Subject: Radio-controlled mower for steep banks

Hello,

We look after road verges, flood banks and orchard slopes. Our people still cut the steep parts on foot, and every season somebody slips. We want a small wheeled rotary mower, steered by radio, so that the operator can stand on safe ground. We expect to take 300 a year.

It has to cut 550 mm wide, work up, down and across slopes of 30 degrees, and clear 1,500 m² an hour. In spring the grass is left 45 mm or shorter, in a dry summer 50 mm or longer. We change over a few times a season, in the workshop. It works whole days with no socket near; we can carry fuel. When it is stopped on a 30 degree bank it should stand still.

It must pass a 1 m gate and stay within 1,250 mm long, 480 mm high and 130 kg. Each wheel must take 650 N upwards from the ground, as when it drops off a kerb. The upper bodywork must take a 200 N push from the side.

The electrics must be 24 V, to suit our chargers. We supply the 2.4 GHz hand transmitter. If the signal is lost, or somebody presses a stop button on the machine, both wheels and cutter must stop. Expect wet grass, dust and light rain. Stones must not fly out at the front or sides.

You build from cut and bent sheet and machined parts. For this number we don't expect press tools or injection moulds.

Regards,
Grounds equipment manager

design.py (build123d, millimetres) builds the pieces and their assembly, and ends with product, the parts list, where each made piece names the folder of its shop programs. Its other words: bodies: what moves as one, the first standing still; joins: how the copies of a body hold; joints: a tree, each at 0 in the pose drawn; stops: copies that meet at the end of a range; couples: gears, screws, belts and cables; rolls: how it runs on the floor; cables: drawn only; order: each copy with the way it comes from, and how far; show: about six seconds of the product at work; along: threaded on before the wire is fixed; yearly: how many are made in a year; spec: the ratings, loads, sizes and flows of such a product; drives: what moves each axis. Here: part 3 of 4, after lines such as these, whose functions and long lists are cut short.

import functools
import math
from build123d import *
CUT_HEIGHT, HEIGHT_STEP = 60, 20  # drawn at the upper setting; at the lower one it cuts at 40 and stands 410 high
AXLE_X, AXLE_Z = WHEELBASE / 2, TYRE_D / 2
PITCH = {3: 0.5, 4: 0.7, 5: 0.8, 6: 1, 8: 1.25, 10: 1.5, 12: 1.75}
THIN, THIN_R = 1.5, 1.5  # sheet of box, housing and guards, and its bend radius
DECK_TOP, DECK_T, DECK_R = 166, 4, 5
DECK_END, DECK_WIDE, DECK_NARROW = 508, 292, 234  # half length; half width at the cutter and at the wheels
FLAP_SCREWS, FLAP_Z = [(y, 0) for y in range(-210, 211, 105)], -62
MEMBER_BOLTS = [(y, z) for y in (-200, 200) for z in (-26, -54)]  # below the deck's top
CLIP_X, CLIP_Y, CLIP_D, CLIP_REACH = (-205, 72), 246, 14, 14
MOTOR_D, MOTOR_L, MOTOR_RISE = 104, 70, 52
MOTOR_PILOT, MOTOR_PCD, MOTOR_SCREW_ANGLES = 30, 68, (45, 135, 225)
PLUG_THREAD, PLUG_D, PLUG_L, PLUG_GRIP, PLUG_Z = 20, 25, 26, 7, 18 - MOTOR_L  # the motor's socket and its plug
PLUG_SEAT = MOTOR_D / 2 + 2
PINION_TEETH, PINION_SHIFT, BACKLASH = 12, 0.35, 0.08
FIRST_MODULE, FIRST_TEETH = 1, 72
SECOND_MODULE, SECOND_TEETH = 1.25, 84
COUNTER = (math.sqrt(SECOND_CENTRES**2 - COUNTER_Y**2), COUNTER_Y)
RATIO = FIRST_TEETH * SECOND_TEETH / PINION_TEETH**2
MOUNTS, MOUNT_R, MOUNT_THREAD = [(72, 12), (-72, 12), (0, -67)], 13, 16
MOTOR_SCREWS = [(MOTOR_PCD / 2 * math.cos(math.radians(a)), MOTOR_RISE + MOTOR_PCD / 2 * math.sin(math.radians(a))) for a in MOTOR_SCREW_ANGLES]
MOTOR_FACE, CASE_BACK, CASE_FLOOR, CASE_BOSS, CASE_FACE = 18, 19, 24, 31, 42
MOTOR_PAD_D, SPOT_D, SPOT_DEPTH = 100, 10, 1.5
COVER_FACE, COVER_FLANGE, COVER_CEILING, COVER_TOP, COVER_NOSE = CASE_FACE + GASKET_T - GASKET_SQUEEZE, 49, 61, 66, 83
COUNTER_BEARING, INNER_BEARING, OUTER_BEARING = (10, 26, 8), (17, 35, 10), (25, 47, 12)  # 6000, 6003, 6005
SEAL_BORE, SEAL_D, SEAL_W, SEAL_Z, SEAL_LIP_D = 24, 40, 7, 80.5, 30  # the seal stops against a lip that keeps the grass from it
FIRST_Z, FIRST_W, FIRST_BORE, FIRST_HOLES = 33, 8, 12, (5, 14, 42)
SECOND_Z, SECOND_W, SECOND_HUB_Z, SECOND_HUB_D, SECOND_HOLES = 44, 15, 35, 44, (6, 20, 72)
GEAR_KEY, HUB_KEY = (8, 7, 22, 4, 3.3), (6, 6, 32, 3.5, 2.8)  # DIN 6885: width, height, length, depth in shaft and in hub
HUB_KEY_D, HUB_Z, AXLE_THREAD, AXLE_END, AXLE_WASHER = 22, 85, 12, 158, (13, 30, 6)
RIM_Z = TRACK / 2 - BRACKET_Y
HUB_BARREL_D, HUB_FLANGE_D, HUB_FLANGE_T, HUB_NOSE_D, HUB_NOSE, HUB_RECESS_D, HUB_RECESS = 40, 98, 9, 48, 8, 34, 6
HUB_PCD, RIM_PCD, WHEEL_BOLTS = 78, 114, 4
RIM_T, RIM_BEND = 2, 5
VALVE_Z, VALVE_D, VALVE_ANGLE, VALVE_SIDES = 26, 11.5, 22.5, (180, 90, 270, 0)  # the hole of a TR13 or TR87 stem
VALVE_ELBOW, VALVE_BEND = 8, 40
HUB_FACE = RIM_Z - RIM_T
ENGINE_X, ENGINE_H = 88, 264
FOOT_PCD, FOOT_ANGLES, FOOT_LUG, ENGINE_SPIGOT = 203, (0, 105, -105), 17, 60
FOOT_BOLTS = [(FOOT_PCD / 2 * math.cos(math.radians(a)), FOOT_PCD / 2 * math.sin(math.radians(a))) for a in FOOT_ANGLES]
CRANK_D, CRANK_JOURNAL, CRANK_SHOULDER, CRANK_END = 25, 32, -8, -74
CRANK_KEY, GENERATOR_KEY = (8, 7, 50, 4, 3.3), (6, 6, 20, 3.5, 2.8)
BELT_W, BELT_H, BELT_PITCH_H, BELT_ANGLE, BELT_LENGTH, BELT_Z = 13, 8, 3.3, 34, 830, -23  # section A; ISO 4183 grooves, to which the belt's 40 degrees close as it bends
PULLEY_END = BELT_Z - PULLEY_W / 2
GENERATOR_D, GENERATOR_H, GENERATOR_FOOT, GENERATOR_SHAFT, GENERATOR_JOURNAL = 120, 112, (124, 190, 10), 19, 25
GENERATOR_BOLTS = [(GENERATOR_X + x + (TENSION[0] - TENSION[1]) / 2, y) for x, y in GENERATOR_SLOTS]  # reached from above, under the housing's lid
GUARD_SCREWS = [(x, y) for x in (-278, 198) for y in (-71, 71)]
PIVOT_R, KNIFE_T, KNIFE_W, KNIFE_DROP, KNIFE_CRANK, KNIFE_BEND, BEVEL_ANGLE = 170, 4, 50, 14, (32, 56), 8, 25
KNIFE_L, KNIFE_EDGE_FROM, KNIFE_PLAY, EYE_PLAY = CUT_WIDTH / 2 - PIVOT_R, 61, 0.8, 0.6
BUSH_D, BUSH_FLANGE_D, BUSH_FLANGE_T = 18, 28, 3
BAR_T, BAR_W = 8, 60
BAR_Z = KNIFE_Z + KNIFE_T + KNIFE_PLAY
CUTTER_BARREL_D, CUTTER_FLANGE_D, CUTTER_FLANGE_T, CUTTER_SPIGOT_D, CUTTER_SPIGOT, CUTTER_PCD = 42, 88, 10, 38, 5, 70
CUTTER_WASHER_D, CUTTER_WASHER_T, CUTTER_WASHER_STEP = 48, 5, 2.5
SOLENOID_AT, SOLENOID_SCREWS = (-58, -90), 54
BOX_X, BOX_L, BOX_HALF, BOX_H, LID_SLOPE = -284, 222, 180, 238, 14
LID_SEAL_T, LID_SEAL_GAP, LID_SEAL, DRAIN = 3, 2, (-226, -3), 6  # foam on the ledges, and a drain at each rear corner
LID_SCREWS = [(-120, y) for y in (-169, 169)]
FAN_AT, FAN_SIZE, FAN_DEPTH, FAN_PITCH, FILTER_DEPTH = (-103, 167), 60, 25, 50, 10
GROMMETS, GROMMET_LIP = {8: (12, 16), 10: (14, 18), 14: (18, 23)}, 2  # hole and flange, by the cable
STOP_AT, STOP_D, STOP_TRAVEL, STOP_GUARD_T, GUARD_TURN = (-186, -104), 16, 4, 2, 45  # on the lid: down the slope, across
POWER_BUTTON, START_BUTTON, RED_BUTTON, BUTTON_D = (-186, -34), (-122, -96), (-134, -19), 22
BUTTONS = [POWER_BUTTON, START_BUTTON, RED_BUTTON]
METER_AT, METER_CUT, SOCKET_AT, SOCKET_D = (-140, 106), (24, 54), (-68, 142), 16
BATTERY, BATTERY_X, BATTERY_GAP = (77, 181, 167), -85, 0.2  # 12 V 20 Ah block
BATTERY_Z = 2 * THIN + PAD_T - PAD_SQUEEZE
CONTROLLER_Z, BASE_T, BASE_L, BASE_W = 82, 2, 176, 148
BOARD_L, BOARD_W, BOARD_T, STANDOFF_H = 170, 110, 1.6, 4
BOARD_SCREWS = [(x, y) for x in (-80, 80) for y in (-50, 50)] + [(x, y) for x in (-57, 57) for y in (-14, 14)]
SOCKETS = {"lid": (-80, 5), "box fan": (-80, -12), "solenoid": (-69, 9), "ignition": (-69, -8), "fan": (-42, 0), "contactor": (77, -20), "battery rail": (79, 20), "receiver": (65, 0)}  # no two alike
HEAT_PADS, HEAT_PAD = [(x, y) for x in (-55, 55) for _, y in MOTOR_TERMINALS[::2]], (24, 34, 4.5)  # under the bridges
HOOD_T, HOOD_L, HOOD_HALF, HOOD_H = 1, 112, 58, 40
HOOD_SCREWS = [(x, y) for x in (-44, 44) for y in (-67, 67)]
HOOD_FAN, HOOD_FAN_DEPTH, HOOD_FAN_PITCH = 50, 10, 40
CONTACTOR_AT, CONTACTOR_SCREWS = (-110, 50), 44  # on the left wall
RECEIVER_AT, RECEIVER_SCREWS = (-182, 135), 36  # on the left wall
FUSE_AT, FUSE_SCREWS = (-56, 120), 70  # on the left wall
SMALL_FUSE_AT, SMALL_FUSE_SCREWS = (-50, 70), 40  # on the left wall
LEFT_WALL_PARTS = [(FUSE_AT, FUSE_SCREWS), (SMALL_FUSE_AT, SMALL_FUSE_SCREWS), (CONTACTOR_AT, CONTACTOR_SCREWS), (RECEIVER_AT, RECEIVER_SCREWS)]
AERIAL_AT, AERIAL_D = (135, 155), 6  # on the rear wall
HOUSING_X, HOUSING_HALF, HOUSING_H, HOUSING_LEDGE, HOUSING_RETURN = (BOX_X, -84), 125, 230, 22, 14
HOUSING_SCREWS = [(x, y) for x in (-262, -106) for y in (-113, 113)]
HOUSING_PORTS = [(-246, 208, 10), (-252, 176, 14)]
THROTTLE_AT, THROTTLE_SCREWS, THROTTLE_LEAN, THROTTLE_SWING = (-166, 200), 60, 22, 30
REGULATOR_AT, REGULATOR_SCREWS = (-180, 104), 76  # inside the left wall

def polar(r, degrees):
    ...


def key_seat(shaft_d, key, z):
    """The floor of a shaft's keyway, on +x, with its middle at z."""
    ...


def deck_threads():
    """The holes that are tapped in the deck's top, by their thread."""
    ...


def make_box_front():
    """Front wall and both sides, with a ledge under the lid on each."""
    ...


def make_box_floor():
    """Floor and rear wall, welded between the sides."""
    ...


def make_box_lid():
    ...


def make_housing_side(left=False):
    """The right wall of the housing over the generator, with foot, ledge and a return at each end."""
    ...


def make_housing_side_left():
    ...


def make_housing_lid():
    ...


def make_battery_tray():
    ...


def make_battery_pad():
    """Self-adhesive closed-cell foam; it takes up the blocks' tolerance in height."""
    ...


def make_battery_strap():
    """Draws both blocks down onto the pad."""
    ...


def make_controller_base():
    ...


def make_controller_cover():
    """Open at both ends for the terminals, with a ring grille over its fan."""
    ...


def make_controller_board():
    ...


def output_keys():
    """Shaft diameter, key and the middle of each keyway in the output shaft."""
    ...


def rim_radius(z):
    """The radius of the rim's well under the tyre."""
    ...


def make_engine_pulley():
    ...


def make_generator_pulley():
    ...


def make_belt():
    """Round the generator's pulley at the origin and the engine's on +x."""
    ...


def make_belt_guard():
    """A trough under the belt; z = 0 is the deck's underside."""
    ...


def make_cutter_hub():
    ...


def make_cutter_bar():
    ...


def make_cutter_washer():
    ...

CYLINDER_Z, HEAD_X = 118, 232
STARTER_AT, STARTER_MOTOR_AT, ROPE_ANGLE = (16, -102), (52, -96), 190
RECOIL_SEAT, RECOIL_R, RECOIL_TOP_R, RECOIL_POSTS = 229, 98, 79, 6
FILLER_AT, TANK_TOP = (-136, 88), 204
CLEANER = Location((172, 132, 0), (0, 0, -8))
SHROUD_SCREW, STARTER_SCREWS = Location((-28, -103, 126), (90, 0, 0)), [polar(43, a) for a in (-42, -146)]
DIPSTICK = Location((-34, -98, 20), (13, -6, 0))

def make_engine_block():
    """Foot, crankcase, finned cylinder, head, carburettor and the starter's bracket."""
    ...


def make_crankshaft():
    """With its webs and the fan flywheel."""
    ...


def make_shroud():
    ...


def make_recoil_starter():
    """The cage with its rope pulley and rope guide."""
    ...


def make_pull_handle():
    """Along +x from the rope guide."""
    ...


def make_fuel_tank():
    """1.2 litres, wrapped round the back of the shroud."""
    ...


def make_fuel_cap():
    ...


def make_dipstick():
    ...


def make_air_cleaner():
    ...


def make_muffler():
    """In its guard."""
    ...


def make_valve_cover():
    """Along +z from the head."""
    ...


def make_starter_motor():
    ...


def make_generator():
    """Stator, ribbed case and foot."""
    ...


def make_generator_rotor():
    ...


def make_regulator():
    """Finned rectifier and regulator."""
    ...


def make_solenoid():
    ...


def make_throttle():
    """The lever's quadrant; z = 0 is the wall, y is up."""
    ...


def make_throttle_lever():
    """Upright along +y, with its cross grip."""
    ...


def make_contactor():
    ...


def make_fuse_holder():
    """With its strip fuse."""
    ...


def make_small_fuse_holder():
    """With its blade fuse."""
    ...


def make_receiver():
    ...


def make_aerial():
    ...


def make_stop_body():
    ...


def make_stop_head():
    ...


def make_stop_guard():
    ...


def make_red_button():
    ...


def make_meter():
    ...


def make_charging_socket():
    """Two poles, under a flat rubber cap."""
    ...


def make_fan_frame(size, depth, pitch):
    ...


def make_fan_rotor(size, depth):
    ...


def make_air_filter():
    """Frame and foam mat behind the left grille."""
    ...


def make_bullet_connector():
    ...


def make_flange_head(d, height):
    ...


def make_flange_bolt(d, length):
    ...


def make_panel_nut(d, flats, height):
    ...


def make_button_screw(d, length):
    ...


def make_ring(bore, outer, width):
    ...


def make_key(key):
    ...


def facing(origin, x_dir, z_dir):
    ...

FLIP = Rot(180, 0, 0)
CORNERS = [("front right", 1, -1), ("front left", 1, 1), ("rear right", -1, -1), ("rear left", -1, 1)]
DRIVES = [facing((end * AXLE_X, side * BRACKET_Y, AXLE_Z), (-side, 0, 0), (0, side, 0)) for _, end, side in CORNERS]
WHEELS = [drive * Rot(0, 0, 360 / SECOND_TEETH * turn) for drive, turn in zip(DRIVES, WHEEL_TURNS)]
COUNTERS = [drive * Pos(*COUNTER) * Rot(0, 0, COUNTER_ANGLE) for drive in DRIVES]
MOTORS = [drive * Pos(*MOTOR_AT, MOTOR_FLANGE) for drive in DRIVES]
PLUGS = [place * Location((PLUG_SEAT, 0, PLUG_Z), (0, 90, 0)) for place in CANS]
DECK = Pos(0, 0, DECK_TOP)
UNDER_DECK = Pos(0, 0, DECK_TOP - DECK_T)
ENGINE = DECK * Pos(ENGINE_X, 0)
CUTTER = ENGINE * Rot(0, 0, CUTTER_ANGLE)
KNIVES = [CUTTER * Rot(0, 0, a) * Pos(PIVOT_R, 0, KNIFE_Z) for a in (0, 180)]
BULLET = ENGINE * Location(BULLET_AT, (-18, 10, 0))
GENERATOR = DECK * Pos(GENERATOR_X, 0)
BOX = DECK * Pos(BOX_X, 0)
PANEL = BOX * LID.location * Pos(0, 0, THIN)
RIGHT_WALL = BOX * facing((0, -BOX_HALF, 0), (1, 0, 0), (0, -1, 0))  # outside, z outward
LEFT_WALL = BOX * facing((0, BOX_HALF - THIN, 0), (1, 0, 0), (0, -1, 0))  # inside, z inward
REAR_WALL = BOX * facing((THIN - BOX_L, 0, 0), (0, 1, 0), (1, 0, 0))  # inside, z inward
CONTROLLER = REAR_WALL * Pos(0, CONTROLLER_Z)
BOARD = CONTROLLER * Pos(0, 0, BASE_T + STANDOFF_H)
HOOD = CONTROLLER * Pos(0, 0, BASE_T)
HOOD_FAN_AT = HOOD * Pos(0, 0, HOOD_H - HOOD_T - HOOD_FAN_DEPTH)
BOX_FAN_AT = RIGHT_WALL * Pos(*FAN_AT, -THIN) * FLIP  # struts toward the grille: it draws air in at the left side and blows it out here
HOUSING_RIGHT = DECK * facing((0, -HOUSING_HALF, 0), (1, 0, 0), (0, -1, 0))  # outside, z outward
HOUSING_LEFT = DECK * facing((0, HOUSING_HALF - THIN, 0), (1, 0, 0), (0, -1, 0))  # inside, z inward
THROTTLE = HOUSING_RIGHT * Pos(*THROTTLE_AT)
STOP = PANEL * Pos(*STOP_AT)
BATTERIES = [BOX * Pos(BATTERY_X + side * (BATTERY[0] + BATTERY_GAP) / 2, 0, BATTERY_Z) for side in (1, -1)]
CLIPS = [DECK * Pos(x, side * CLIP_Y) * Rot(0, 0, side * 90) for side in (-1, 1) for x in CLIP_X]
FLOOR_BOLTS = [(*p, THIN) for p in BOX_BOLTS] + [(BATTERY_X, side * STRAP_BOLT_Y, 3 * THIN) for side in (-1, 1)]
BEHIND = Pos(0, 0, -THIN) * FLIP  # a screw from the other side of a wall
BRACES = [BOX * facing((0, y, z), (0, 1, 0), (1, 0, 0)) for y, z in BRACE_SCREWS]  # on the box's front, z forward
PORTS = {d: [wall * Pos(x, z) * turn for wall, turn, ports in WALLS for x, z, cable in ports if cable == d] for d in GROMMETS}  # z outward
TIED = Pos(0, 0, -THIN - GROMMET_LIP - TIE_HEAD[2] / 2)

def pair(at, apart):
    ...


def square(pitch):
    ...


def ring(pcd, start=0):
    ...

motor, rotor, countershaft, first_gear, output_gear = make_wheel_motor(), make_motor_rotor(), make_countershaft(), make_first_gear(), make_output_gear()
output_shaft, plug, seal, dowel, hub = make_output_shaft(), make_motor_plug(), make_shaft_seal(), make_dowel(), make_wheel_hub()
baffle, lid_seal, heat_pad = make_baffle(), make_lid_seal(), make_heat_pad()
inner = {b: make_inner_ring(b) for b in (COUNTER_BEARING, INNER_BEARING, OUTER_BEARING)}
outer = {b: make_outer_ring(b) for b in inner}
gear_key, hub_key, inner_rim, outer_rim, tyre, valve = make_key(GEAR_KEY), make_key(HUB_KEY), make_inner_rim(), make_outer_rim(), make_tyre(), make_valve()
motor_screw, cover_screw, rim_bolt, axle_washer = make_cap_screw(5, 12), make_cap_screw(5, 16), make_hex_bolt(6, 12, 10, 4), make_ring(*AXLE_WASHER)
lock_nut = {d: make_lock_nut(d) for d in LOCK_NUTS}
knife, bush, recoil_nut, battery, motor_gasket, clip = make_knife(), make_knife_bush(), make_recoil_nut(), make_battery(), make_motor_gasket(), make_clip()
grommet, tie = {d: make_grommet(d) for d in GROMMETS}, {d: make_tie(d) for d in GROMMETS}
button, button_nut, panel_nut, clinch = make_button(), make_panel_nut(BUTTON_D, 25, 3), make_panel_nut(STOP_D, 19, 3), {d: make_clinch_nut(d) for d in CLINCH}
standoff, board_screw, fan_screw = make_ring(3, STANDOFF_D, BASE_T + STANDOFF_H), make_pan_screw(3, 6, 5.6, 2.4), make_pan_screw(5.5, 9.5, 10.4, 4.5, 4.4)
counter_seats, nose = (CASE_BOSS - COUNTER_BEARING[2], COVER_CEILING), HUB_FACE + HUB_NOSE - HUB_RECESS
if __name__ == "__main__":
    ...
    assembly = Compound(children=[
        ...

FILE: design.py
        *[drive * Pos(*p, CASE_FLOOR - SPOT_DEPTH) * motor_screw for drive in DRIVES for p in MOTOR_SCREWS],  # Motor screw
        *[place * countershaft for place in COUNTERS],  # Countershaft
        *[place * Pos(0, 0, FIRST_Z) * first_gear for place in COUNTERS],  # First gear
        *[place * Pos(0, 0, z) * inner[COUNTER_BEARING] for place in COUNTERS for z in counter_seats],  # Bearing 6000 inner ring
        *[place * Pos(0, 0, z) * outer[COUNTER_BEARING] for place in COUNTERS for z in counter_seats],  # Bearing 6000 outer ring
        *[wheel * output_shaft for wheel in WHEELS],  # Output shaft
        *[wheel * Pos(0, 0, SECOND_HUB_Z) * output_gear for wheel in WHEELS],  # Output gear
        *[wheel * key_seat(*output_keys()[0]).location * gear_key for wheel in WHEELS],  # Gear key
        *[drive * Pos(0, 0, CASE_BOSS - INNER_BEARING[2]) * inner[INNER_BEARING] for drive in DRIVES],  # Bearing 6003 inner ring
        *[drive * Pos(0, 0, CASE_BOSS - INNER_BEARING[2]) * outer[INNER_BEARING] for drive in DRIVES],  # Bearing 6003 outer ring
        *[drive * Pos(0, 0, COVER_CEILING) * inner[OUTER_BEARING] for drive in DRIVES],  # Bearing 6005 inner ring
        *[drive * Pos(0, 0, COVER_CEILING) * outer[OUTER_BEARING] for drive in DRIVES],  # Bearing 6005 outer ring
        *[drive * Pos(0, 0, SEAL_Z) * FLIP * seal for drive in DRIVES],  # Shaft seal
        *[wheel * key_seat(*output_keys()[1]).location * hub_key for wheel in WHEELS],  # Hub key
        *[wheel * hub for wheel in WHEELS],  # Wheel hub
        *[wheel * Pos(0, 0, nose) * axle_washer for wheel in WHEELS],  # Axle washer
        *[wheel * Pos(0, 0, nose + AXLE_WASHER[2]) * lock_nut[AXLE_THREAD] for wheel in WHEELS],  # Axle nut
        *[wheel * Pos(0, 0, RIM_Z) * FLIP * inner_rim for wheel in WHEELS],  # Inner rim
        *[wheel * Pos(0, 0, RIM_Z) * Rot(0, 0, a) * outer_rim for wheel, a in zip(WHEELS, VALVE_SIDES)],  # Outer rim
        *[wheel * Pos(0, 0, RIM_Z) * Rot(90 - 90 * side, 0, 0) * tyre for wheel, (_, _, side) in zip(WHEELS, CORNERS)],  # Tyre
        *[wheel * Rot(0, 0, a + VALVE_ANGLE) * Pos(rim_radius(VALVE_Z), 0, RIM_Z + VALVE_Z) * valve for wheel, a in zip(WHEELS, VALVE_SIDES)],  # Valve
        *[wheel * p * Pos(0, 0, RIM_Z + RIM_T) * rim_bolt for wheel in WHEELS for p in ring(RIM_PCD, 45)],  # Rim bolt
        *[wheel * p * Pos(0, 0, HUB_FACE) * FLIP * lock_nut[6] for wheel in WHEELS for p in ring(RIM_PCD, 45)],  # Rim nut
        *[wheel * p * Pos(0, 0, RIM_Z + RIM_T) * make_flange_bolt(8, 16) for wheel in WHEELS for p in ring(HUB_PCD)],  # Wheel bolt
        ENGINE * make_engine_block(),  # Engine block-1
        CUTTER * make_crankshaft(),  # Crankshaft-1
        ENGINE * make_shroud(),  # Engine shroud-1
        ENGINE * Pos(0, 0, RECOIL_SEAT) * make_recoil_starter(),  # Recoil starter-1
        *[ENGINE * Pos(*polar(RECOIL_R + 6, a), RECOIL_SEAT + 5) * recoil_nut for a in (0, 120, 240)],  # Recoil nut
        *[ENGINE * place * make_flange_head(5, 5) for place in (SHROUD_SCREW, *(Pos(*STARTER_AT, 114) * Pos(*p) for p in STARTER_SCREWS))],  # Engine screw
        ENGINE * Rot(0, 0, ROPE_ANGLE) * Pos(RECOIL_TOP_R + 25, 0, RECOIL_SEAT + 16) * make_pull_handle(),  # Pull handle-1
        ENGINE * make_fuel_tank(),  # Fuel tank-1
        ENGINE * Pos(*FILLER_AT, TANK_TOP + 12) * make_fuel_cap(),  # Fuel cap-1
        ENGINE * DIPSTICK * make_dipstick(),  # Dipstick-1
        ENGINE * CLEANER * make_air_cleaner(),  # Air cleaner-1
        ENGINE * make_muffler(),  # Muffler-1
        ENGINE * facing((HEAD_X, 0, CYLINDER_Z - 2), (0, 1, 0), (1, 0, 0)) * make_valve_cover(),  # Valve cover-1
        ENGINE * Pos(*STARTER_MOTOR_AT) * make_starter_motor(),  # Starter motor-1
        *[UNDER_DECK * Pos(ENGINE_X + x, y) * FLIP * make_flange_bolt(8, 20) for x, y in FOOT_BOLTS],  # Engine bolt
        CUTTER * key_seat(CRANK_D, CRANK_KEY, (CRANK_SHOULDER + CRANK_END) / 2).location * make_key(CRANK_KEY),  # Crank key-1
        CUTTER * make_engine_pulley(),  # Engine pulley-1
        CUTTER * make_cutter_hub(),  # Cutter hub-1
        CUTTER * Pos(0, 0, BAR_Z) * make_cutter_bar(),  # Cutter bar-1
        *[CUTTER * p * Pos(0, 0, BAR_Z) * FLIP * make_flange_bolt(8, 20) for p in pair((0, 0), CUTTER_PCD)],  # Bar bolt
        CUTTER * Pos(0, 0, BAR_Z - CUTTER_WASHER_T) * make_cutter_washer(),  # Cutter washer-1
        CUTTER * Pos(0, 0, BAR_Z - CUTTER_WASHER_T) * FLIP * make_flange_bolt(10, 40),  # Centre bolt-1
        *[place * knife for place in KNIVES],  # Knife
        *[place * bush for place in KNIVES],  # Knife bush
        *[place * Pos(0, 0, -BUSH_FLANGE_T) * FLIP * make_flange_bolt(10, 30) for place in KNIVES],  # Pivot bolt
        *[place * Pos(0, 0, KNIFE_T + KNIFE_PLAY + BAR_T) * lock_nut[10] for place in KNIVES],  # Pivot nut
        GENERATOR * make_generator(),  # Generator-1
        GENERATOR * make_generator_rotor(),  # Generator rotor-1
        *[DECK * Pos(*p, GENERATOR_FOOT[2]) * make_flange_bolt(6, 16) for p in GENERATOR_BOLTS],  # Generator bolt
        GENERATOR * key_seat(GENERATOR_SHAFT, GENERATOR_KEY, (CRANK_SHOULDER + PULLEY_END + 1) / 2).location * make_key(GENERATOR_KEY),  # Generator key-1
        GENERATOR * make_generator_pulley(),  # Generator pulley-1
        GENERATOR * Pos(0, 0, PULLEY_END) * FLIP * make_ring(8.4, 24, 2),  # Pulley washer-1
        GENERATOR * Pos(0, 0, PULLEY_END - 2) * FLIP * make_flange_bolt(8, 16),  # Pulley bolt-1
        GENERATOR * Pos(0, 0, BELT_Z) * make_belt(),  # Belt-1
        UNDER_DECK * make_belt_guard(),  # Belt guard-1
        *[UNDER_DECK * Pos(*p) * BEHIND * make_button_screw(5, 8) for p in GUARD_SCREWS],  # Guard screw
        DECK * Pos(*SOLENOID_AT) * make_solenoid(),  # Starter solenoid-1

        *[DECK * p * Pos(0, 0, 2) * make_button_screw(5, 8) for p in pair(SOLENOID_AT, SOLENOID_SCREWS)],  # Solenoid screw
        DECK * make_housing_side(),  # Housing side-1
        DECK * make_housing_side_left(),  # Housing side left-1
        DECK * Pos(0, 0, HOUSING_H) * make_housing_lid(),  # Housing lid-1
        *[UNDER_DECK * Pos(*p) * FLIP * make_button_screw(5, 10) for p in HOUSING_SCREWS],  # Housing screw
        *[DECK * Pos(*p, THIN) * clinch[5] for p in HOUSING_SCREWS],  # Foot nut
        *[DECK * Pos(*p, HOUSING_H) * BEHIND * clinch[5] for p in HOUSING_SCREWS],  # Housing nut
        *[DECK * Pos(*p, HOUSING_H + THIN) * make_button_screw(5, 8) for p in HOUSING_SCREWS],  # Housing lid screw
        *[place * Pos(0, 0, THIN) * clinch[5] for place in BRACES],  # Brace nut
        *[place * BEHIND * make_button_screw(5, 8) for place in BRACES],  # Brace screw
        THROTTLE * make_throttle(),  # Throttle-1
        THROTTLE * Rot(0, 0, -THROTTLE_LEAN) * make_throttle_lever(),  # Throttle lever-1
        *[HOUSING_RIGHT * p * BEHIND * make_button_screw(5, 10) for p in pair(THROTTLE_AT, THROTTLE_SCREWS)],  # Throttle screw
        HOUSING_LEFT * Pos(*REGULATOR_AT) * make_regulator(),  # Regulator-1
        *[HOUSING_LEFT * p * BEHIND * make_button_screw(5, 10) for p in pair(REGULATOR_AT, REGULATOR_SCREWS)],  # Regulator screw
        BOX * make_box_front(),  # Box front-1
        BOX * make_box_floor(),  # Box floor-1
        BOX * make_box_lid(),  # Box lid-1
        *[PANEL * Pos(*p, -THIN - LID_SEAL_T) * lid_seal for p in LID_SCREWS],  # Lid seal
        *[PANEL * Pos(*p, -THIN - LID_SEAL_GAP) * BEHIND * clinch[5] for p in LID_SCREWS],  # Box nut
        *[PANEL * Pos(*p) * make_button_screw(5, 8) for p in LID_SCREWS],  # Box lid screw
        *[BOX * Pos(*p) * make_button_screw(6, 10) for p in FLOOR_BOLTS],  # Floor bolt
        *[place * grommet[8] for place in PORTS[8]],  # Grommet 8
        *[place * grommet[10] for place in PORTS[10]],  # Grommet 10
        *[place * grommet[14] for place in PORTS[14]],  # Grommet 14
        *[place * TIED * tie[8] for place in PORTS[8]],  # Tie 8
        *[place * TIED * tie[10] for place in PORTS[10]],  # Tie 10
        *[place * TIED * tie[14] for place in PORTS[14]],  # Tie 14
        BOX_FAN_AT * make_fan_frame(FAN_SIZE, FAN_DEPTH, FAN_PITCH),  # Box fan-1
        BOX_FAN_AT * make_fan_rotor(FAN_SIZE, FAN_DEPTH),  # Box fan rotor-1
        *[RIGHT_WALL * Pos(*FAN_AT) * p * fan_screw for p in square(FAN_PITCH)],  # Fan screw
        BOX * Pos(BATTERY_X, 0, THIN) * make_battery_tray(),  # Battery tray-1
        BOX * Pos(BATTERY_X, 0, 2 * THIN) * make_battery_pad(),  # Battery pad-1
        *[place * battery for place in BATTERIES],  # Battery
        BOX * Pos(BATTERY_X, 0, 2 * THIN) * make_battery_strap(),  # Battery strap-1
        CONTROLLER * make_controller_base(),  # Controller base-1
        *[CONTROLLER * Pos(*p) * standoff for p in BOARD_SCREWS],  # Standoff
        *[CONTROLLER * Pos(*p, BASE_T) * heat_pad for p in HEAT_PADS],  # Heat pad
        BOARD * make_controller_board(),  # Controller board-1
        *[BOARD * Pos(*p, BOARD_T) * board_screw for p in BOARD_SCREWS],  # Board screw
        HOOD * make_controller_cover(),  # Controller cover-1
        *[HOOD * Pos(*p, HOOD_T) * clinch[4] for p in HOOD_SCREWS],  # Controller nut
        HOOD_FAN_AT * make_fan_frame(HOOD_FAN, HOOD_FAN_DEPTH, HOOD_FAN_PITCH),  # Controller fan-1
        HOOD_FAN_AT * make_fan_rotor(HOOD_FAN, HOOD_FAN_DEPTH),  # Controller fan rotor-1
        *[HOOD * Pos(0, 0, HOOD_H) * p * fan_screw for p in square(HOOD_FAN_PITCH)],  # Fan screw
        *[CONTROLLER * Pos(*p) * BEHIND * make_button_screw(4, 8) for p in HOOD_SCREWS],  # Wall screw
        LEFT_WALL * Pos(*FAN_AT) * make_air_filter(),  # Air filter-1
        *[LEFT_WALL * Pos(*FAN_AT) * p * BEHIND * fan_screw for p in square(FAN_PITCH)],  # Fan screw
        LEFT_WALL * Pos(*FUSE_AT) * make_fuse_holder(),  # Fuse holder-1
        LEFT_WALL * Pos(*SMALL_FUSE_AT) * make_small_fuse_holder(),  # Small fuse holder-1
        LEFT_WALL * Pos(*CONTACTOR_AT) * make_contactor(),  # Contactor-1
        LEFT_WALL * Pos(*RECEIVER_AT) * make_receiver(),  # Receiver-1
        *[LEFT_WALL * p * BEHIND * make_button_screw(4, 8) for part in LEFT_WALL_PARTS for p in pair(*part)],  # Wall screw
        REAR_WALL * Pos(*AERIAL_AT) * BEHIND * make_aerial(),  # Aerial-1
        REAR_WALL * Pos(*AERIAL_AT) * FLIP * make_panel_nut(AERIAL_D, 9, 2),  # Aerial nut-1
        STOP * Rot(0, 0, GUARD_TURN) * make_stop_guard(),  # Stop guard-1
        STOP * Pos(0, 0, STOP_GUARD_T) * make_stop_body(),  # Stop switch-1
        STOP * Pos(0, 0, STOP_GUARD_T) * make_stop_head(),  # Stop head-1
        PANEL * Pos(*POWER_BUTTON) * button,  # Power button-1
        PANEL * Pos(*START_BUTTON) * button,  # Start button-1
        PANEL * Pos(*RED_BUTTON) * make_red_button(),  # Red button-1
        *[PANEL * Pos(*p, -THIN) * button_nut for p in BUTTONS],  # Button nut
        PANEL * Pos(*METER_AT) * make_meter(),  # Battery meter-1
        PANEL * Pos(*SOCKET_AT) * make_charging_socket(),  # Charging socket-1
        *[PANEL * Pos(*p, -THIN) * panel_nut for p in (STOP_AT, SOCKET_AT)],  # Panel nut
        BULLET * make_bullet_connector(),  # Ignition connector-1
        *[place * clip for place in CLIPS],  # Clip
        *[place * Pos(CLIP_REACH, 0, 1.6) * make_button_screw(5, 8) for place in CLIPS],  # Clip screw
    ])


# ================================================================ the product
def each(name, k, per=1):
    """The copies of a piece that belong to corner k."""
    return [f"{name}-{k * per + n + 1}" for n in range(per)]


def some(name, last, first=1):
    return [f"{name}-{n}" for n in range(first, last + 1)]


def spot(place, *point):
    return [round(v, 3) for v in (place * Pos(*point)).position]


def way(place, *direction):
    return [round(v, 6) for v in (place * Pos(*direction)).position - place.position]


def put(copies, start=None, travel=30, **more):
    return {"put": [copies] if isinstance(copies, str) else copies, **({"from": list(start), "travel": travel} if start else {}), **more}


def thread(male, d, start, end, pitch=None):
    return {"male": male, "d": d, "pitch": pitch or PITCH[d], "from": list(start), "to": list(end)}


def tapped(d, places, start, end):
    return [thread(False, d, (*p[:2], start), (*p[:2], end)) for p in places]


def made(name, material, finish, **more):
    return {name: {"folder": name.lower().replace(" ", "_"), "material": material, "finish": finish, **more}}


def unit(bought, material, finish, grams, threads=(), **more):
    return {"bought": bought, "material": material, "finish": finish, "grams": grams, **({"threads": list(threads)} if threads else {}), **more}


def flange_bolt(d, length, grams, finish="zinc steel"):
    return unit(f"hex flange bolt M{d} x {length}, class 8.8, zinc plated, DIN 6921", "steel, class 8.8", finish, grams, [thread(True, d, (0, 0, -2 * PITCH[d]), (0, 0, -length))])


def parallel_key(key, grams):
    return unit(f"parallel key DIN6885 A {key[0]} x {key[1]} x {key[2]}, steel C45", "steel C45", "bright steel", grams)


def panel_nut_unit(d, pitch, height):
    return unit(f"panel nut M{d} x {pitch}", "brass", "nickel", round(d * height / 18, 1), [thread(False, d, (0, 0, 0), (0, 0, -height), pitch)])


BLACK, ORANGE, PLASTIC = "#1c1d1f paint", "#f0601a paint", "#2b2c2f plastic"
MOTOR_NAME = "brushed DC motor 24 V 350 W, 3000 rpm, 104 mm, pinion shaft of 12 teeth, module 1"
ENGINE_NAME = "vertical-shaft four-stroke petrol engine 224 cc, 4.5 kW, 1.2 l tank, recoil and 24 V electric start, shaft 25 mm"
GENERATOR_NAME = "permanent-magnet three-phase generator 28 V 1000 W, shaft 19 mm"
THROTTLE_NAME = "mower throttle control with friction lever and cable"
STOP_NAME = "one-piece latching mushroom stop switch with a long 16 mm thread, 1 NO + 1 NC, 24 V 5 A"
BOX_FAN_NAME, HOOD_FAN_NAME = "axial fan 60 x 60 x 25, 24 V, 38 m3/h", "axial fan 50 x 50 x 10, 24 V 1.5 W"
TYRE_NAME = "pneumatic tyre 145/70-6 with chevron tread and inner tube, 340 x 140"
X, Y, Z, BACK, RIGHT, BELOW = (1, 0, 0), (0, 1, 0), (0, 0, 1), (-1, 0, 0), (0, -1, 0), (0, 0, -1)
ON_LID, UNDER_LID = way(PANEL, 0, 0, 1), way(PANEL, 0, 0, -1)
BUTTON_THREAD = [thread(True, BUTTON_D, (0, 0, 0), (0, 0, -12), 1)]

pieces = {
    **made("Deck", "mild steel S235", BLACK, threads=[
        *(hole for d, places in deck_threads().items() for hole in tapped(d, places, 0, -DECK_T)), *(thread(False, 6, (DECK_END, *p), (DECK_END - DECK_T, *p)) for p in MEMBER_BOLTS),
        *(thread(False, 5, (-DECK_END, y, FLAP_Z), (DECK_T - DECK_END, y, FLAP_Z)) for y, _ in FLAP_SCREWS)]),
    **made("Baffle", "mild steel S235", BLACK),
    **made("Flap", "rubber NR", "black rubber"),
    **made("Flap bar", "steel DC01", BLACK),
    **made("Motor bracket", "structural steel S355", BLACK),
    **made("Motor bracket mirrored", "structural steel S355", BLACK),
    **made("Front member", "mild steel S235", BLACK),
    **made("Front plate", "steel DC01", ORANGE),
    **made("Gearcase", "aluminium A356", "aluminium"),
    **made("Gear cover", "aluminium A356", "aluminium"),
    **made("Gasket", "card", "grey card"), **made("Motor gasket", "card", "grey card"),
    **made("Countershaft", "case-hardening steel 16MnCr5", "bright steel"),
    **made("First gear", "alloy steel 42CrMo4", "bright steel"),
    **made("Output gear", "case-hardening steel 16MnCr5", "bright steel"),
    **made("Output shaft", "alloy steel 42CrMo4", "bright steel"),
    **made("Wheel hub", "steel C45", BLACK, threads=tapped(8, [polar(HUB_PCD / 2, 360 * k / WHEEL_BOLTS) for k in range(WHEEL_BOLTS)], HUB_FACE, HUB_FACE - HUB_FLANGE_T)),
    **made("Inner rim", "steel DC01", "#eef0f2 paint"),
    **made("Outer rim", "steel DC01", "#eef0f2 paint"),
    **made("Engine pulley", "aluminium 6061-T6", "aluminium"),
    **made("Generator pulley", "aluminium 6061-T6", "aluminium"),
    **made("Belt guard", "steel DC01", BLACK),
    **made("Cutter hub", "steel C45", "zinc steel"),
    **made("Cutter bar", "structural steel S355", BLACK),
    **made("Cutter washer", "steel C45", "zinc steel"),
    **made("Knife", "alloy steel 42CrMo4", BLACK),
    **made("Knife bush", "alloy steel 42CrMo4", "blackened steel"),
    **made("Housing side", "steel DC01", BLACK),
    **made("Housing side left", "steel DC01", BLACK),
    **made("Housing lid", "steel DC01", BLACK),
    **made("Box front", "steel DC01", ORANGE),
    **made("Box floor", "steel DC01", ORANGE),
    **made("Box lid", "steel DC01", ORANGE),
    **made("Lid seal", "foam", "black foam"),
    **made("Battery tray", "galvanised steel DX51D", "zinc steel"),
    **made("Battery strap", "galvanised steel DX51D", "zinc steel"),
    **made("Battery pad", "foam", "black foam"),
    **made("Controller base", "aluminium 5052-H32", "aluminium"),
    **made("Controller cover", "steel DC01", BLACK),
    **made("Controller board", "FR4", "green"),
    "Wheel motor": unit(MOTOR_NAME, "steel", "#b4b6b8 paint", 1250, tapped(5, [polar(MOTOR_PCD / 2, 45 + 90 * k) for k in range(4)], 0, -9)
                        + [thread(True, PLUG_THREAD, (PLUG_SEAT, 0, PLUG_Z), (PLUG_SEAT + PLUG_GRIP - 1, 0, PLUG_Z), 1)]),
    "Motor plug": unit("sealed keyed two-pole plug 50 A with an M20 x 1 coupling ring", "PA6", "black plastic", 20, [thread(False, PLUG_THREAD, (0, 0, 0), (0, 0, PLUG_GRIP), 1)]),
    "Motor rotor": unit(MOTOR_NAME, "steel", "bright steel", 950),
    "Tyre": unit(TYRE_NAME, "rubber", "#262728 rubber", 1750),
    "Valve": unit("bent valve stem TR87 of an inner tube, for an 11.5 mm hole, with cap", "rubber", "black rubber", 12),
    "Shaft seal": unit("rotary shaft seal 24 x 40 x 7, type AS, nbr", "rubber", "black rubber", 11.8),
    **{f"Bearing {n} {part} ring": {"bought": f"BEARING {n}"} for n in (6000, 6003, 6005) for part in ("inner", "outer")},  # all are 2RS with C3 clearance, listed by their size alone
    "Gear key": parallel_key(GEAR_KEY, 8.9), "Hub key": parallel_key(HUB_KEY, 8.7), "Crank key": parallel_key(CRANK_KEY, 21), "Generator key": parallel_key(GENERATOR_KEY, 5.3),
    "Engine block": unit(ENGINE_NAME, "aluminium", "aluminium", 6200, tapped(8, FOOT_BOLTS, 0, FOOT_LUG)),
    "Crankshaft": unit(ENGINE_NAME, "steel", "dark grey paint", 4300, tapped(10, [(0, 0)], CRANK_END, CRANK_END + 30)),
    "Engine shroud": unit(ENGINE_NAME, "PP", "#3a3c40 plastic", 650),
    "Recoil starter": unit(ENGINE_NAME, "PA6", PLASTIC, 500),
    "Recoil nut": unit(ENGINE_NAME, "steel", "zinc steel", 4),
    "Engine screw": unit(ENGINE_NAME, "steel", "zinc steel", 2.7),
    "Pull handle": unit(ENGINE_NAME, "PP", PLASTIC, 40),
    "Fuel tank": unit(ENGINE_NAME, "HDPE", PLASTIC, 380),
    "Fuel cap": unit(ENGINE_NAME, "HDPE", "#3a3c40 plastic", 40),
    "Dipstick": unit(ENGINE_NAME, "PA6", "#3a3c40 plastic", 60),
    "Air cleaner": unit(ENGINE_NAME, "PP", "#3a3c40 plastic", 320),
    "Muffler": unit(ENGINE_NAME, "steel", "#2e2d2f paint", 1050),
    "Valve cover": unit(ENGINE_NAME, "steel", "zinc steel", 160),
    "Starter motor": unit(ENGINE_NAME, "steel", "black paint", 900),
    "Generator": unit(GENERATOR_NAME, "aluminium", "black paint", 2300),
    "Generator rotor": unit(GENERATOR_NAME, "steel", "bright steel", 1200, tapped(8, [(0, 0)], PULLEY_END + 1, PULLEY_END + 21)),
    "Belt": unit("V-belt A, 13 x 8, inside length 800", "rubber", "black rubber", 88, flexible=True),
    "Regulator": unit("three-phase rectifier and regulator 27.3 V 40 A", "aluminium", "aluminium", 200, tapped(5, [(s * REGULATOR_SCREWS / 2, 0) for s in (-1, 1)], 0, 12)),
    "Starter solenoid": unit("starter solenoid 24 V 100 A", "steel", "black paint", 190),
    "Throttle": unit(THROTTLE_NAME, "PA6", PLASTIC, 110, tapped(5, [(s * THROTTLE_SCREWS / 2, 0) for s in (-1, 1)], 0, 10)),
    "Throttle lever": unit(THROTTLE_NAME, "PA6", PLASTIC, 30),
    "Battery": unit("sealed lead-acid battery 12 V 20 Ah, 181 x 77 x 167", "ABS", "dark grey plastic", 5800),
    "Contactor": unit("DC contactor 150 A, coil 24 V 0.3 A", "PA6", "black plastic", 260, tapped(4, [(s * CONTACTOR_SCREWS / 2, 0) for s in (-1, 1)], 0, 9)),
    "Fuse holder": unit("bolt-down fuse 100 A 32 V in its holder", "PA6", "black plastic", 45, tapped(4, [(s * FUSE_SCREWS / 2, 0) for s in (-1, 1)], 0, 9)),
    "Small fuse holder": unit("blade fuse 10 A 32 V in its screw-down holder", "PA6", "black plastic", 14, tapped(4, [(s * SMALL_FUSE_SCREWS / 2, 0) for s in (-1, 1)], 0, 9)),
    "Receiver": unit("radio receiver 2.4 GHz, 8 channels with fail-safe, 5 V", "ABS", "black plastic", 18, tapped(4, [(s * RECEIVER_SCREWS / 2, 0) for s in (-1, 1)], 0, 9)),
    "Aerial": unit("stub aerial 2.4 GHz for a panel", "TPE", "black plastic", 8, [thread(True, AERIAL_D, (0, 0, 0), (0, 0, -9), 0.75)]),
    "Aerial nut": panel_nut_unit(AERIAL_D, 0.75, 2), "Button nut": panel_nut_unit(BUTTON_D, 1, 3), "Panel nut": panel_nut_unit(STOP_D, 1, 3),
    "Stop switch": unit(STOP_NAME, "PA6", "black plastic", 10, [thread(True, STOP_D, (0, 0, 0), (0, 0, -12), 1)]),
    "Stop head": unit(STOP_NAME, "PA6", "#d81e28 plastic", 6),
    "Stop guard": unit("yellow guard for a 16 mm emergency stop button", "PC", "#f5c400 plastic", 16),
    **{name: unit(f"short panel push button 22 mm, {action}, flush, 24 V 5 A", "stainless steel 304", "stainless steel", 28, BUTTON_THREAD) for name, action in (("Power button", "latching"), ("Start button", "momentary"))},
    "Red button": unit("short panel push button 22 mm, momentary, raised red cap, 24 V 5 A", "PA6", "#d81e28 plastic", 18, BUTTON_THREAD),
    "Battery meter": unit("snap-in battery meter 24 V with display", "ABS", "dark grey plastic", 25),
    "Charging socket": unit("two-pole charging socket 16 mm, 28 V 7 A, with rubber cap", "zinc", "dark grey rubber", 16, [thread(True, SOCKET_D, (0, 0, 0), (0, 0, -10), 1)]),
    "Box fan": unit(BOX_FAN_NAME, "pbt, glass-filled", "black plastic", 38), "Box fan rotor": unit(BOX_FAN_NAME, "pbt, glass-filled", "black plastic", 26),
    "Air filter": unit("fan filter 60 x 60 with a washable foam mat", "ABS", "black plastic", 12),
    "Heat pad": unit("self-adhesive thermal gap pad 24 x 34 x 4.5, 3 W/mK", "silicone", "grey rubber", 10),
    "Controller fan": unit(HOOD_FAN_NAME, "pbt, glass-filled", "black plastic", 11), "Controller fan rotor": unit(HOOD_FAN_NAME, "pbt, glass-filled", "black plastic", 8),
    **{f"Grommet {d}": unit(f"rubber grommet for a {hole} mm hole, {hole} x {d}, 1.5 mm panel", "rubber", "black rubber", round(hole / 12, 1), flexible=True) for d, (hole, _) in GROMMETS.items()},
    **{f"Tie {d}": unit("cable tie 3.6 x 140, nylon, 180 N", "pa66", "black plastic", 0.7, flexible=True) for d in GROMMETS},
    "Ignition connector": unit("brass bullet connector, plug and socket", "brass", "brass", 12),
    "Clip": unit("P-clip 14 mm, band 12 wide, plain steel, M5", "zinc steel", "zinc steel", 6),
    **dict.fromkeys(("Drive bolt", "Engine bolt", "Bar bolt"), flange_bolt(8, 20, 17.1)),
    "Pulley bolt": flange_bolt(8, 16, 15.8),
    "Wheel bolt": flange_bolt(8, 16, 15.8, "brass"),
    "Generator bolt": flange_bolt(6, 16, 8.2), "Pivot bolt": flange_bolt(10, 30, 32.6), "Centre bolt": flange_bolt(10, 40, 37.7),
    "Dowel": {"bought": "ISO2338 4x12"},
    "Axle washer": unit("thick washer DIN 7349 M12, 13 x 30 x 6, zinc steel", "mild steel", "zinc steel", 27),
    "Pulley washer": unit("large or penny washer ISO7093 M8, 24 x 2, zinc steel", "mild steel", "zinc steel", 6.2),
    **{name: {"bought": f"ISO7380 M5x{length}", "finish": "zinc steel"} for length, names in (
        (8, ("Housing lid screw", "Box lid screw", "Brace screw", "Guard screw", "Solenoid screw", "Clip screw")),
        (10, ("Throttle screw", "Regulator screw", "Housing screw", "Plate screw")), (12, ("Flap screw",))) for name in names},
    **{name: {"bought": bought, "finish": "zinc steel"} for name, bought in {
        "Member screw": "ISO7380 M6x10", "Floor bolt": "ISO7380 M6x10", "Wall screw": "ISO7380 M4x8", "Cover screw": "ISO4762 M5x16", "Motor screw": "ISO4762 M5x12",
        "Axle nut": "ISO7040 M12", "Rim bolt": "ISO4017 M6x12", "Rim nut": "ISO7040 M6", "Pivot nut": "ISO7040 M10", "Housing nut": "CLINCH M5", "Box nut": "CLINCH M5", "Brace nut": "CLINCH M5",
        "Foot nut": "CLINCH M5", "Controller nut": "CLINCH M4", "Standoff": "STANDOFF M3x6", "Board screw": "ISO7045 M3x6", "Fan screw": "TAPPING 5.5x9.5"}.items()},
}

BRACKETS = ["Motor bracket mirrored-1", "Motor bracket-1", "Motor bracket-2", "Motor bracket mirrored-2"]
UNSCREWED = 17 * 360  # a height bolt is then out of its bracket
ENGINE_PARTS = [f"{name}-1" for name, piece in pieces.items() if piece.get("bought") == ENGINE_NAME] + some("Recoil nut", 3, 2) + some("Engine screw", 3, 2)
bodies, joins, joints, stops, couples, drives, bench, onto_deck, wheels_on = {"frame": ["Deck-1"]}, [], [], [], [], [], [], [], []
for k, (corner, _, side) in enumerate(CORNERS):
    one = lambda name: each(name, k)[0]
    out, inward, radial = (0, side, 0), (0, -side, 0), way(WHEELS[k], 1, 0, 0)
    small_in, small_out = each("Bearing 6000 inner ring", k, 2), each("Bearing 6000 outer ring", k, 2)
    large = {n: [one(f"Bearing {n} {part} ring") for part in ("inner", "outer")] for n in (6003, 6005)}
    drive, wheel, counter, armature, lock = (f"{corner} {what}" for what in ("drive", "wheel", "countershaft", "rotor", "height bolt"))
    *guides, height_bolt = each("Drive bolt", k, 3)
    bodies[drive] = [*map(one, ("Gearcase", "Gear cover", "Gasket", "Motor gasket", "Wheel motor", "Motor plug", "Shaft seal", "Bearing 6003 outer ring", "Bearing 6005 outer ring")), *small_out,
                     *each("Dowel", k, 2), *each("Cover screw", k, 5), *guides, *each("Motor screw", k, 3)]
    bodies[lock] = [height_bolt]
    bodies[wheel] = [*map(one, ("Output shaft", "Output gear", "Gear key", "Bearing 6003 inner ring", "Bearing 6005 inner ring", "Hub key", "Wheel hub", "Axle washer", "Axle nut", "Inner rim", "Outer rim", "Tyre", "Valve")),
                     *(copy for name in ("Rim bolt", "Rim nut", "Wheel bolt") for copy in each(name, k, WHEEL_BOLTS))]
    bodies[counter] = [one("Countershaft"), one("First gear"), *small_in]
    bodies[armature] = [one("Motor rotor")]
    joins += [[BRACKETS[k], "Deck-1", "weld"]]  # MIG fillets under the deck and down the end skirt; the wing is welded to the side skirt from both sides, over its whole height
    joins += [[a, b, "press"] for a, b in [  # the seal's rubber case is oversize; it is drawn at its nominal size
        (one("First gear"), one("Countershaft")), *[(copy, one("Countershaft")) for copy in small_in], (one("Output gear"), one("Output shaft")), (large[6003][0], one("Output shaft")),
        (large[6005][0], one("Output shaft")), (one("Shaft seal"), one("Gear cover")), *[(copy, one("Gearcase")) for copy in each("Dowel", k, 2)]]]
    # the air in the tube holds the beads on the rim, and the valve is part of that tube
    joins += [[one(a), one(b), "press"] for a, b in (("Tyre", "Inner rim"), ("Tyre", "Outer rim"), ("Valve", "Outer rim"))]
    joints += [
        {"name": f"{corner} height", "type": "slide", "on": "frame", "moves": drive, "at": spot(DRIVES[k], 0, 0, 0), "axis": Z, "range": [0, HEIGHT_STEP], "holds_by": [guides[0], BRACKETS[k]],
         "after": {lock: UNSCREWED}},
        {"name": lock, "type": "screw", "on": drive, "moves": lock, "at": spot(DRIVES[k], *MOUNTS[2], 0), "axis": inward, "pitch": PITCH[8], "range": [0, UNSCREWED], "comes_out": True},
        {"name": wheel, "type": "hinge", "on": drive, "moves": wheel, "at": spot(DRIVES[k], 0, 0, COVER_CEILING), "axis": Y},
        {"name": counter, "type": "hinge", "on": drive, "moves": counter, "at": spot(COUNTERS[k], 0, 0, CASE_FACE), "axis": Y},
        {"name": armature, "type": "hinge", "on": drive, "moves": armature, "at": spot(MOTORS[k], 0, 0, 0), "axis": Y}]
    stops += [{"joint": f"{corner} height", "at": at, "between": [guides[0], BRACKETS[k]]} for at in (0, HEIGHT_STEP)]
    couples += [{"follows": counter, "drive": wheel, "ratio": -SECOND_TEETH / PINION_TEETH, "between": [one("Countershaft"), one("Output gear")]},
                {"follows": armature, "drive": counter, "ratio": -FIRST_TEETH / PINION_TEETH, "between": [one("Motor rotor"), one("First gear")]}]
    # the case-hardened output stage bears 880 MPa on its flanks at 42 N m and 1390 at 105; the gear's press fit holds 300 N m without its key
    # there is no holding brake: the controller shorts the motor whenever it doesn't drive it, also after a stop and when switched off
    drives += [{"joint": wheel, "by": [one("Wheel motor"), one("Motor rotor")], "rated": 42, "peak": 105, "speed": round(3000 * 6 / RATIO), "brake": False}]
    bench += [
        {"group": counter, "steps": [put(one("Countershaft")), put(one("First gear"), inward, 25), put([small_in[0], small_out[0]], inward, 15), put([small_in[1], small_out[1]], out, 15)]},
        {"group": f"{corner} gears", "steps": [put(one("Output shaft")), put(one("Gear key"), radial, 10), put(one("Output gear"), out, 125), put(large[6003], inward, 15), put(large[6005], out, 105),
                                               put(f"@{counter}", way(DRIVES[k], *Vector(*COUNTER).normalized()), 50)]},
        {"group": f"{corner} cover", "steps": [put(one("Gear cover")), put(one("Shaft seal"), inward, 45)]},
        {"group": drive, "steps": [
            put(one("Gearcase")), put(one("Motor gasket"), inward), put([one("Wheel motor"), one("Motor rotor")], inward, 50), put(each("Motor screw", k, 3), out, 35),
            put(each("Dowel", k, 2), out, 15), put(f"@{corner} gears", out, 40), put(one("Gasket"), out, 120), put(f"@{corner} cover", out, 120), put(each("Cover screw", k, 5), out, 50)]}]
    onto_deck += [put(f"@{drive}", path=[(0, 0, 12), (0, 110 * side, 0)]), put(guides, path=[(0, -24 * side, 0), (0, 0, 130)]), put(height_bolt, path=[(0, -24 * side, 0), (0, 0, -70)]),
                  put(one("Hub key"), radial, 10), put(one("Wheel hub"), out, 80), put(one("Axle washer"), out), put(one("Axle nut"), out)]
    stem = WHEELS[k] * Rot(0, 0, VALVE_SIDES[k] + VALVE_ANGLE)  # the valve goes through the rim from the tyre's side
    wheels_on += [
        {"group": f"{corner} rim", "steps": [put(one("Outer rim")), put(one("Valve"), path=[way(stem, VALVE_ELBOW + 1, 0, 0), way(stem * Rot(0, VALVE_BEND, 0), 32, 0, 0)])]},
        {"group": wheel, "steps": [put(one("Tyre")), put(one("Inner rim"), inward, 80), put(f"@{corner} rim", out, 80), put(each("Rim bolt", k, WHEEL_BOLTS), out, 85), put(each("Rim nut", k, WHEEL_BOLTS), inward, 80)]},
        put(f"@{wheel}", out, 100), put(each("Wheel bolt", k, WHEEL_BOLTS), out, 90)]

bodies |= {
    "cutter": ["Crankshaft-1", "Crank key-1", "Engine pulley-1", "Cutter hub-1", "Cutter bar-1", "Cutter washer-1", "Centre bolt-1", *some("Bar bolt", 2), *some("Knife bush", 2), *some("Pivot bolt", 2), *some("Pivot nut", 2)],
    "knife 1": ["Knife-1"], "knife 2": ["Knife-2"],
    "generator": ["Generator rotor-1", "Generator key-1", "Generator pulley-1", "Pulley washer-1", "Pulley bolt-1"],
    "throttle": ["Throttle lever-1"], "stop button": ["Stop head-1"]}
joints += [
    {"name": "cutter", "type": "hinge", "on": "frame", "moves": "cutter", "at": spot(ENGINE, 0, 0, 0), "axis": BELOW},
    *[{"name": f"knife {n}", "type": "hinge", "on": "cutter", "moves": f"knife {n}", "at": spot(place, 0, 0, KNIFE_T / 2), "axis": Z, "holds_by": "load"} for n, place in enumerate(KNIVES, 1)],
    {"name": "generator", "type": "hinge", "on": "frame", "moves": "generator", "at": spot(GENERATOR, 0, 0, 0), "axis": BELOW},
    {"name": "throttle", "type": "hinge", "on": "frame", "moves": "throttle", "at": spot(THROTTLE, 0, 0, 14), "axis": Y, "range": [-THROTTLE_SWING - THROTTLE_LEAN, THROTTLE_SWING - THROTTLE_LEAN], "holds_by": ["Throttle-1", "Throttle lever-1"]},
    {"name": "stop button", "type": "slide", "on": "frame", "moves": "stop button", "at": spot(STOP, 0, 0, 27), "axis": UNDER_LID, "range": [0, STOP_TRAVEL], "holds_by": ["Stop switch-1", "Stop head-1"]}]
couples += [{"follows": "generator", "drive": "cutter", "between": ["Generator pulley-1", "Engine pulley-1"], "belt": "Belt-1"}]
drives += [{"joint": "cutter", "by": ["Engine block-1", "Crankshaft-1"], "rated": 12, "peak": 14, "speed": 3000 * 6, "brake": False}]
joins += [["Box floor-1", "Box front-1", "weld"], ["Battery meter-1", "Box lid-1", "snap"], ["Battery pad-1", "Battery tray-1", "glue"]]
joins += [[copy, "Deck-1", "weld"] for copy in some("Baffle", 2)] + [[copy, "Box lid-1", "glue"] for copy in some("Lid seal", 2)] + [[copy, "Controller base-1", "glue"] for copy in some("Heat pad", 4)]
RIGHT_NUTS, LEFT_NUTS = ["Housing nut-1", "Housing nut-3"], ["Housing nut-2", "Housing nut-4"]
RIGHT_FEET, LEFT_FEET = ["Foot nut-1", "Foot nut-3"], ["Foot nut-2", "Foot nut-4"]
# clinched: the sheet flows into a groove in the nut or standoff
joins += [[copy, sheet, "press"] for copies, sheet in ((some("Box nut", 2), "Box front-1"), ([*RIGHT_NUTS, *RIGHT_FEET, "Brace nut-1"], "Housing side-1"), ([*LEFT_NUTS, *LEFT_FEET, "Brace nut-2"], "Housing side left-1"),
                                                     (some("Controller nut", 4), "Controller cover-1"), (some("Standoff", 8), "Controller base-1")) for copy in copies]
RIGHT_GROMMETS, LEFT_GROMMETS = ["Grommet 8-1", "Grommet 10-1", *some("Grommet 14", 2)], ["Grommet 14-3"]
REAR_GROMMETS, HOUSING_GROMMETS = some("Grommet 8", 3, 2), ["Grommet 10-2", "Grommet 14-4"]
joins += [[copy, sheet, "snap"] for copies, sheet in ((RIGHT_GROMMETS + LEFT_GROMMETS, "Box front-1"), (REAR_GROMMETS, "Box floor-1"), (HOUSING_GROMMETS, "Housing side-1")) for copy in copies]

# Screws without a locking nut go in with medium threadlocker; the threads of plastic units are brass inserts. Each gearcase takes 60 g of grease.
order = [
    put("Deck-1"), *[put(copy, (end, side, 0), 100) for copy, (_, end, side) in zip(BRACKETS, CORNERS)], put(some("Baffle", 2), BELOW, 115),
    *bench, *onto_deck, put(some("Motor plug", 4), BACK, 12),
    put("Starter solenoid-1", Z), put(some("Solenoid screw", 2), Z, 70),
    put(ENGINE_PARTS, Z, 90), put(some("Engine bolt", 3), BELOW),
    put(["Generator-1", "Generator rotor-1"], Z, 280),
    put("Crank key-1", way(CUTTER, 1, 0, 0), 10), put("Engine pulley-1", BELOW, 70),
    put("Generator key-1", X, 10), put("Generator pulley-1", BELOW), put("Pulley washer-1", BELOW), put("Pulley bolt-1", BELOW),
    put("Belt-1", in_place="wound"),  # it is endless, and is laid over the pulleys with the generator slid forward
    put(some("Generator bolt", 4), Z, 130), put("Belt guard-1", BELOW, 75), put(some("Guard screw", 4), BELOW),
    {"group": "controller cover", "steps": [put("Controller cover-1"), put(some("Controller nut", 4), X, 45), put(["Controller fan-1", "Controller fan rotor-1"], BACK, 45), put(some("Fan screw", 8, 5), X, 15)]},
    {"group": "controller", "steps": [put("Controller base-1"), put(some("Standoff", 8), BACK, 10), put(some("Heat pad", 4), X, 15), put("Controller board-1", X), put(some("Board screw", 8), X, 15)]},
    {"group": "box", "steps": [
        put("Box front-1"), put("Box floor-1", BACK, 230), *[put(f"Box nut-{n}", path=[way(PANEL, 0, 0, -6), (0, y, 0), (0, 0, 60)]) for n, y in ((1, 30), (2, -30))],
        put(RIGHT_GROMMETS, RIGHT, 15), put(LEFT_GROMMETS, Y, 15), put(REAR_GROMMETS, BACK, 15),
        put("@controller", Z, 200), put("@controller cover", X, 60), put(some("Wall screw", 4), BACK, 15),
        put(["Fuse holder-1", "Small fuse holder-1", "Contactor-1", "Receiver-1"], RIGHT), put(some("Wall screw", 12, 5), Y, 15),
        put("Aerial-1", BACK, 15), put("Aerial nut-1", X, 15), put(["Box fan-1", "Box fan rotor-1"], Y), put(some("Fan screw", 4), RIGHT, 15), put("Air filter-1", RIGHT), put(some("Fan screw", 12, 9), Y, 15)]},
    put("@box", Z, 260), put(some("Floor bolt", 4), Z, 260),
    put("Battery tray-1", Z, 250), put("Battery pad-1", Z, 250), put("Battery-1", Z, 250), put("Battery-2", Z, 250), put("Battery strap-1", Z, 250), put(some("Floor bolt", 6, 5), Z, 20),
    {"group": "right wall", "steps": [put("Housing side-1"), put(RIGHT_NUTS, BELOW, 10), put(RIGHT_FEET, Z, 10), put("Brace nut-1", X, 10), put(HOUSING_GROMMETS, RIGHT, 15), put(["Throttle-1", "Throttle lever-1"], RIGHT), put(some("Throttle screw", 2), Y, 15)]},
    {"group": "left wall", "steps": [put("Housing side left-1"), put(LEFT_NUTS, BELOW, 10), put(LEFT_FEET, Z, 10), put("Brace nut-2", X, 10), put("Regulator-1", RIGHT), put(some("Regulator screw", 2), Y, 15)]},
    put("@right wall", RIGHT, 60), put("@left wall", Y, 60), put(some("Housing screw", 4), BELOW, 120),
    put(some("Brace screw", 2), BACK, 270), put([copy for d, places in PORTS.items() for copy in some(f"Tie {d}", len(places))], in_place="tied"),
    put("Housing lid-1", path=[(0, 0, 4), (0, 24, 0), (0, 0, 60)]), put(some("Housing lid screw", 4), Z, 15),
    {"group": "lid", "steps": [
        put("Box lid-1"), put(some("Lid seal", 2), UNDER_LID), put("Stop guard-1", ON_LID), put(["Stop switch-1", "Stop head-1"], ON_LID, 85), put(["Power button-1", "Start button-1", "Red button-1", "Battery meter-1", "Charging socket-1"], ON_LID),
        put([*some("Button nut", 3), *some("Panel nut", 2)], UNDER_LID, 40)]},
    put("@lid", Z, 60), put(some("Box lid screw", 2), ON_LID, 15),
    put(some("Clip", 4), Z), put(some("Clip screw", 4), Z, 15), put("Ignition connector-1", RIGHT),
    put("Front member-1", X, 100), put(some("Member screw", 4), X, 20), put("Front plate-1", X, 100), put(some("Plate screw", 4), Z, 20),
    put("Flap-1", BACK), put("Flap bar-1", BACK), put(some("Flap screw", len(FLAP_SCREWS)), BACK, 20),
    {"group": "cutter", "steps": [put("Cutter bar-1"), put("Cutter hub-1", Z), put(some("Bar bolt", 2), BELOW), put(some("Knife", 2), BELOW), put(some("Knife bush", 2), BELOW), put(some("Pivot bolt", 2), BELOW, 40), put(some("Pivot nut", 2), Z)]},
    put("@cutter", BELOW, 45), put("Cutter washer-1", BELOW, 10), put("Centre bolt-1", BELOW, 45),
    *wheels_on]

def lead(d, *corners, finish="black rubber", r=None, to="frame"):
    """A cable along straight runs from corner to corner, with round bends. Its last point is fast to the body named, and its last bend then flexes."""
    points = [Vector(*p) for p in corners]
    ways = [(b - a).normalized() for a, b in zip(points, points[1:])]
    stations = [(points[0], ways[0])]
    for p, u, v in zip(points[1:], ways, ways[1:]):
        half, radius = math.radians(u.get_angle(v)) / 2, r or 3.2 * d
        back, rise = radius * math.tan(half), radius / math.cos(half) - radius
        for station in ((p - u * back, u), (p + (v - u).normalized() * rise, (u + v).normalized()), (p + v * back, v)):
            if (station[0] - stations[-1][0]).length > d / 2 and (station[0] - points[-1]).length > d / 2:
                stations.append(station)
    through = [["frame", p, u] for p, u in stations[:None if to == "frame" else -2]] + [[to, points[-1], ways[-1]]]
    return {"d": d, "finish": finish, "through": [[body, [round(v, 2) for v in p], [round(v, 4) for v in u]] for body, p, u in through]}


def socket(name, out=5):
    """Where a lead meets its socket on the controller."""
    return spot(BOARD, *SOCKETS[name], BOARD_T + out)


def plugged(name):
    return socket(name, 24), socket(name)


def port(at, y):
    """A point on the axis of a grommet in the box."""
    return BOX_X + at[0], y, DECK_TOP + at[1]


def housing_port(n, y, dz=0):
    return HOUSING_PORTS[n][0], y, DECK_TOP + HOUSING_PORTS[n][1] + dz


def tabs(at, depth):
    return spot(PANEL, *at, -depth)


RED, POLE_Z, CONDUIT_Z = "red rubber", DECK_TOP + BATTERY_Z + BATTERY[2] - 6, DECK_TOP + CLIP_D / 2 + 1.1
BOOTS, MOTOR_Z = [spot(place, 0, 0, PLUG_L) for place in PLUGS], AXLE_Z + MOTOR_RISE
IN_BOX, IN_HOUSING = 11 - BOX_HALF, 11 - HOUSING_HALF  # a sleeve ends just past its tie
LID_TIE = (-476, -70, 322)  # where the lid's leads become one loom
# Rails
#   24 V battery rail: two 12 V 20 Ah blocks in series, 100 A fuse, 10 mm2 leads. It feeds the starter (40 A for seconds) through the power loom, and is charged through
#     the same loom by generator and regulator (35 A). The regulator holds the float voltage, 27.3 V, under which the blocks don't gas.
#   24 V drive rail: from the battery rail through the 150 A contactor to the controller; 76 A with all four motors at rated power. The controller holds it under 85 A:
#     a motor's 48 A at peak flow at low speed, where its bridge takes 40% of that from the rail.
#   24 V control rail: straight from the battery through a 10 A fuse to the charging socket (7 A), and on through 2 A to the power button; behind that are fans, meter and the 5 V.
#   12 V gate rail: a 0.5 A converter, fed by the control rail ahead of the power button and by the drive rail. It is never off, and takes 4 mA at rest.
#   5 V rail: a 0.5 A converter, for processor, current amplifiers and receiver.
# Drivers and inputs
#   Wheel motors: a full bridge each, with gate drivers and their dead time, at 16 kHz (19 A rated; the switches bear 100 A); XT60 plugs, 2 x 4 mm2, and a sealed plug at the motor.
#     A shunt and a comparator cut each pulse off at 48 A. The processor reads the currents and two thermistors, backs off a motor that stays over 19 A, and adds the
#     winding's voltage drop to its command, so that the mower stands on a slope. Without a command both lower switches are on: after a stop, switched off, or with
#     a blown main fuse, the motors stay shorted, and the mower creeps at 0.1 m/s on 30 degrees. It is parked across the slope.
#   Starter motor: starter solenoid, 10 mm2; return through the engine and its earth lead. Solenoid coil: a 3 A fuse and a transistor on the controller, through the signal loom.
#   Contactor coil: power button, the stop button's closed contact, the coil and a transistor, all in series; so the stop button cuts all four drives. The processor closes
#     that transistor only after a fresh command from the transmitter, once a resistor has charged the drive rail, and opens it on a stop, a fault or loss of signal.
#   Ignition: earthed through the ignition lead by a relay on the controller. Its coil is behind the stop button too, and drops out on loss of signal.
#   Start button, engine-off button, the stop button's open contact and the receiver: inputs of the processor.
#   The processor reads the drive rail, and slows the wheels when it stays under 22 V, to spare the batteries.
cables = [
    lead(6, (-330, -84.5, POLE_Z), (-330, -108, POLE_Z), (-408, -108, POLE_Z), (-408, -84.5, POLE_Z)),  # link between the blocks
    lead(6, (-330, 84.5, POLE_Z), (-330, 104, POLE_Z), (-325, 130, 286), (-325, 153.5, 286), finish=RED),  # plus to the fuse
    lead(6, (-357.5, 156.5, 286), (-382, 153, 286), (-382, 152.5, 259), finish=RED),  # fuse to contactor
    lead(6, (-409, 152.5, 255), (-490, 125, 256), (-490, 83, 256), finish=RED),  # contactor to controller
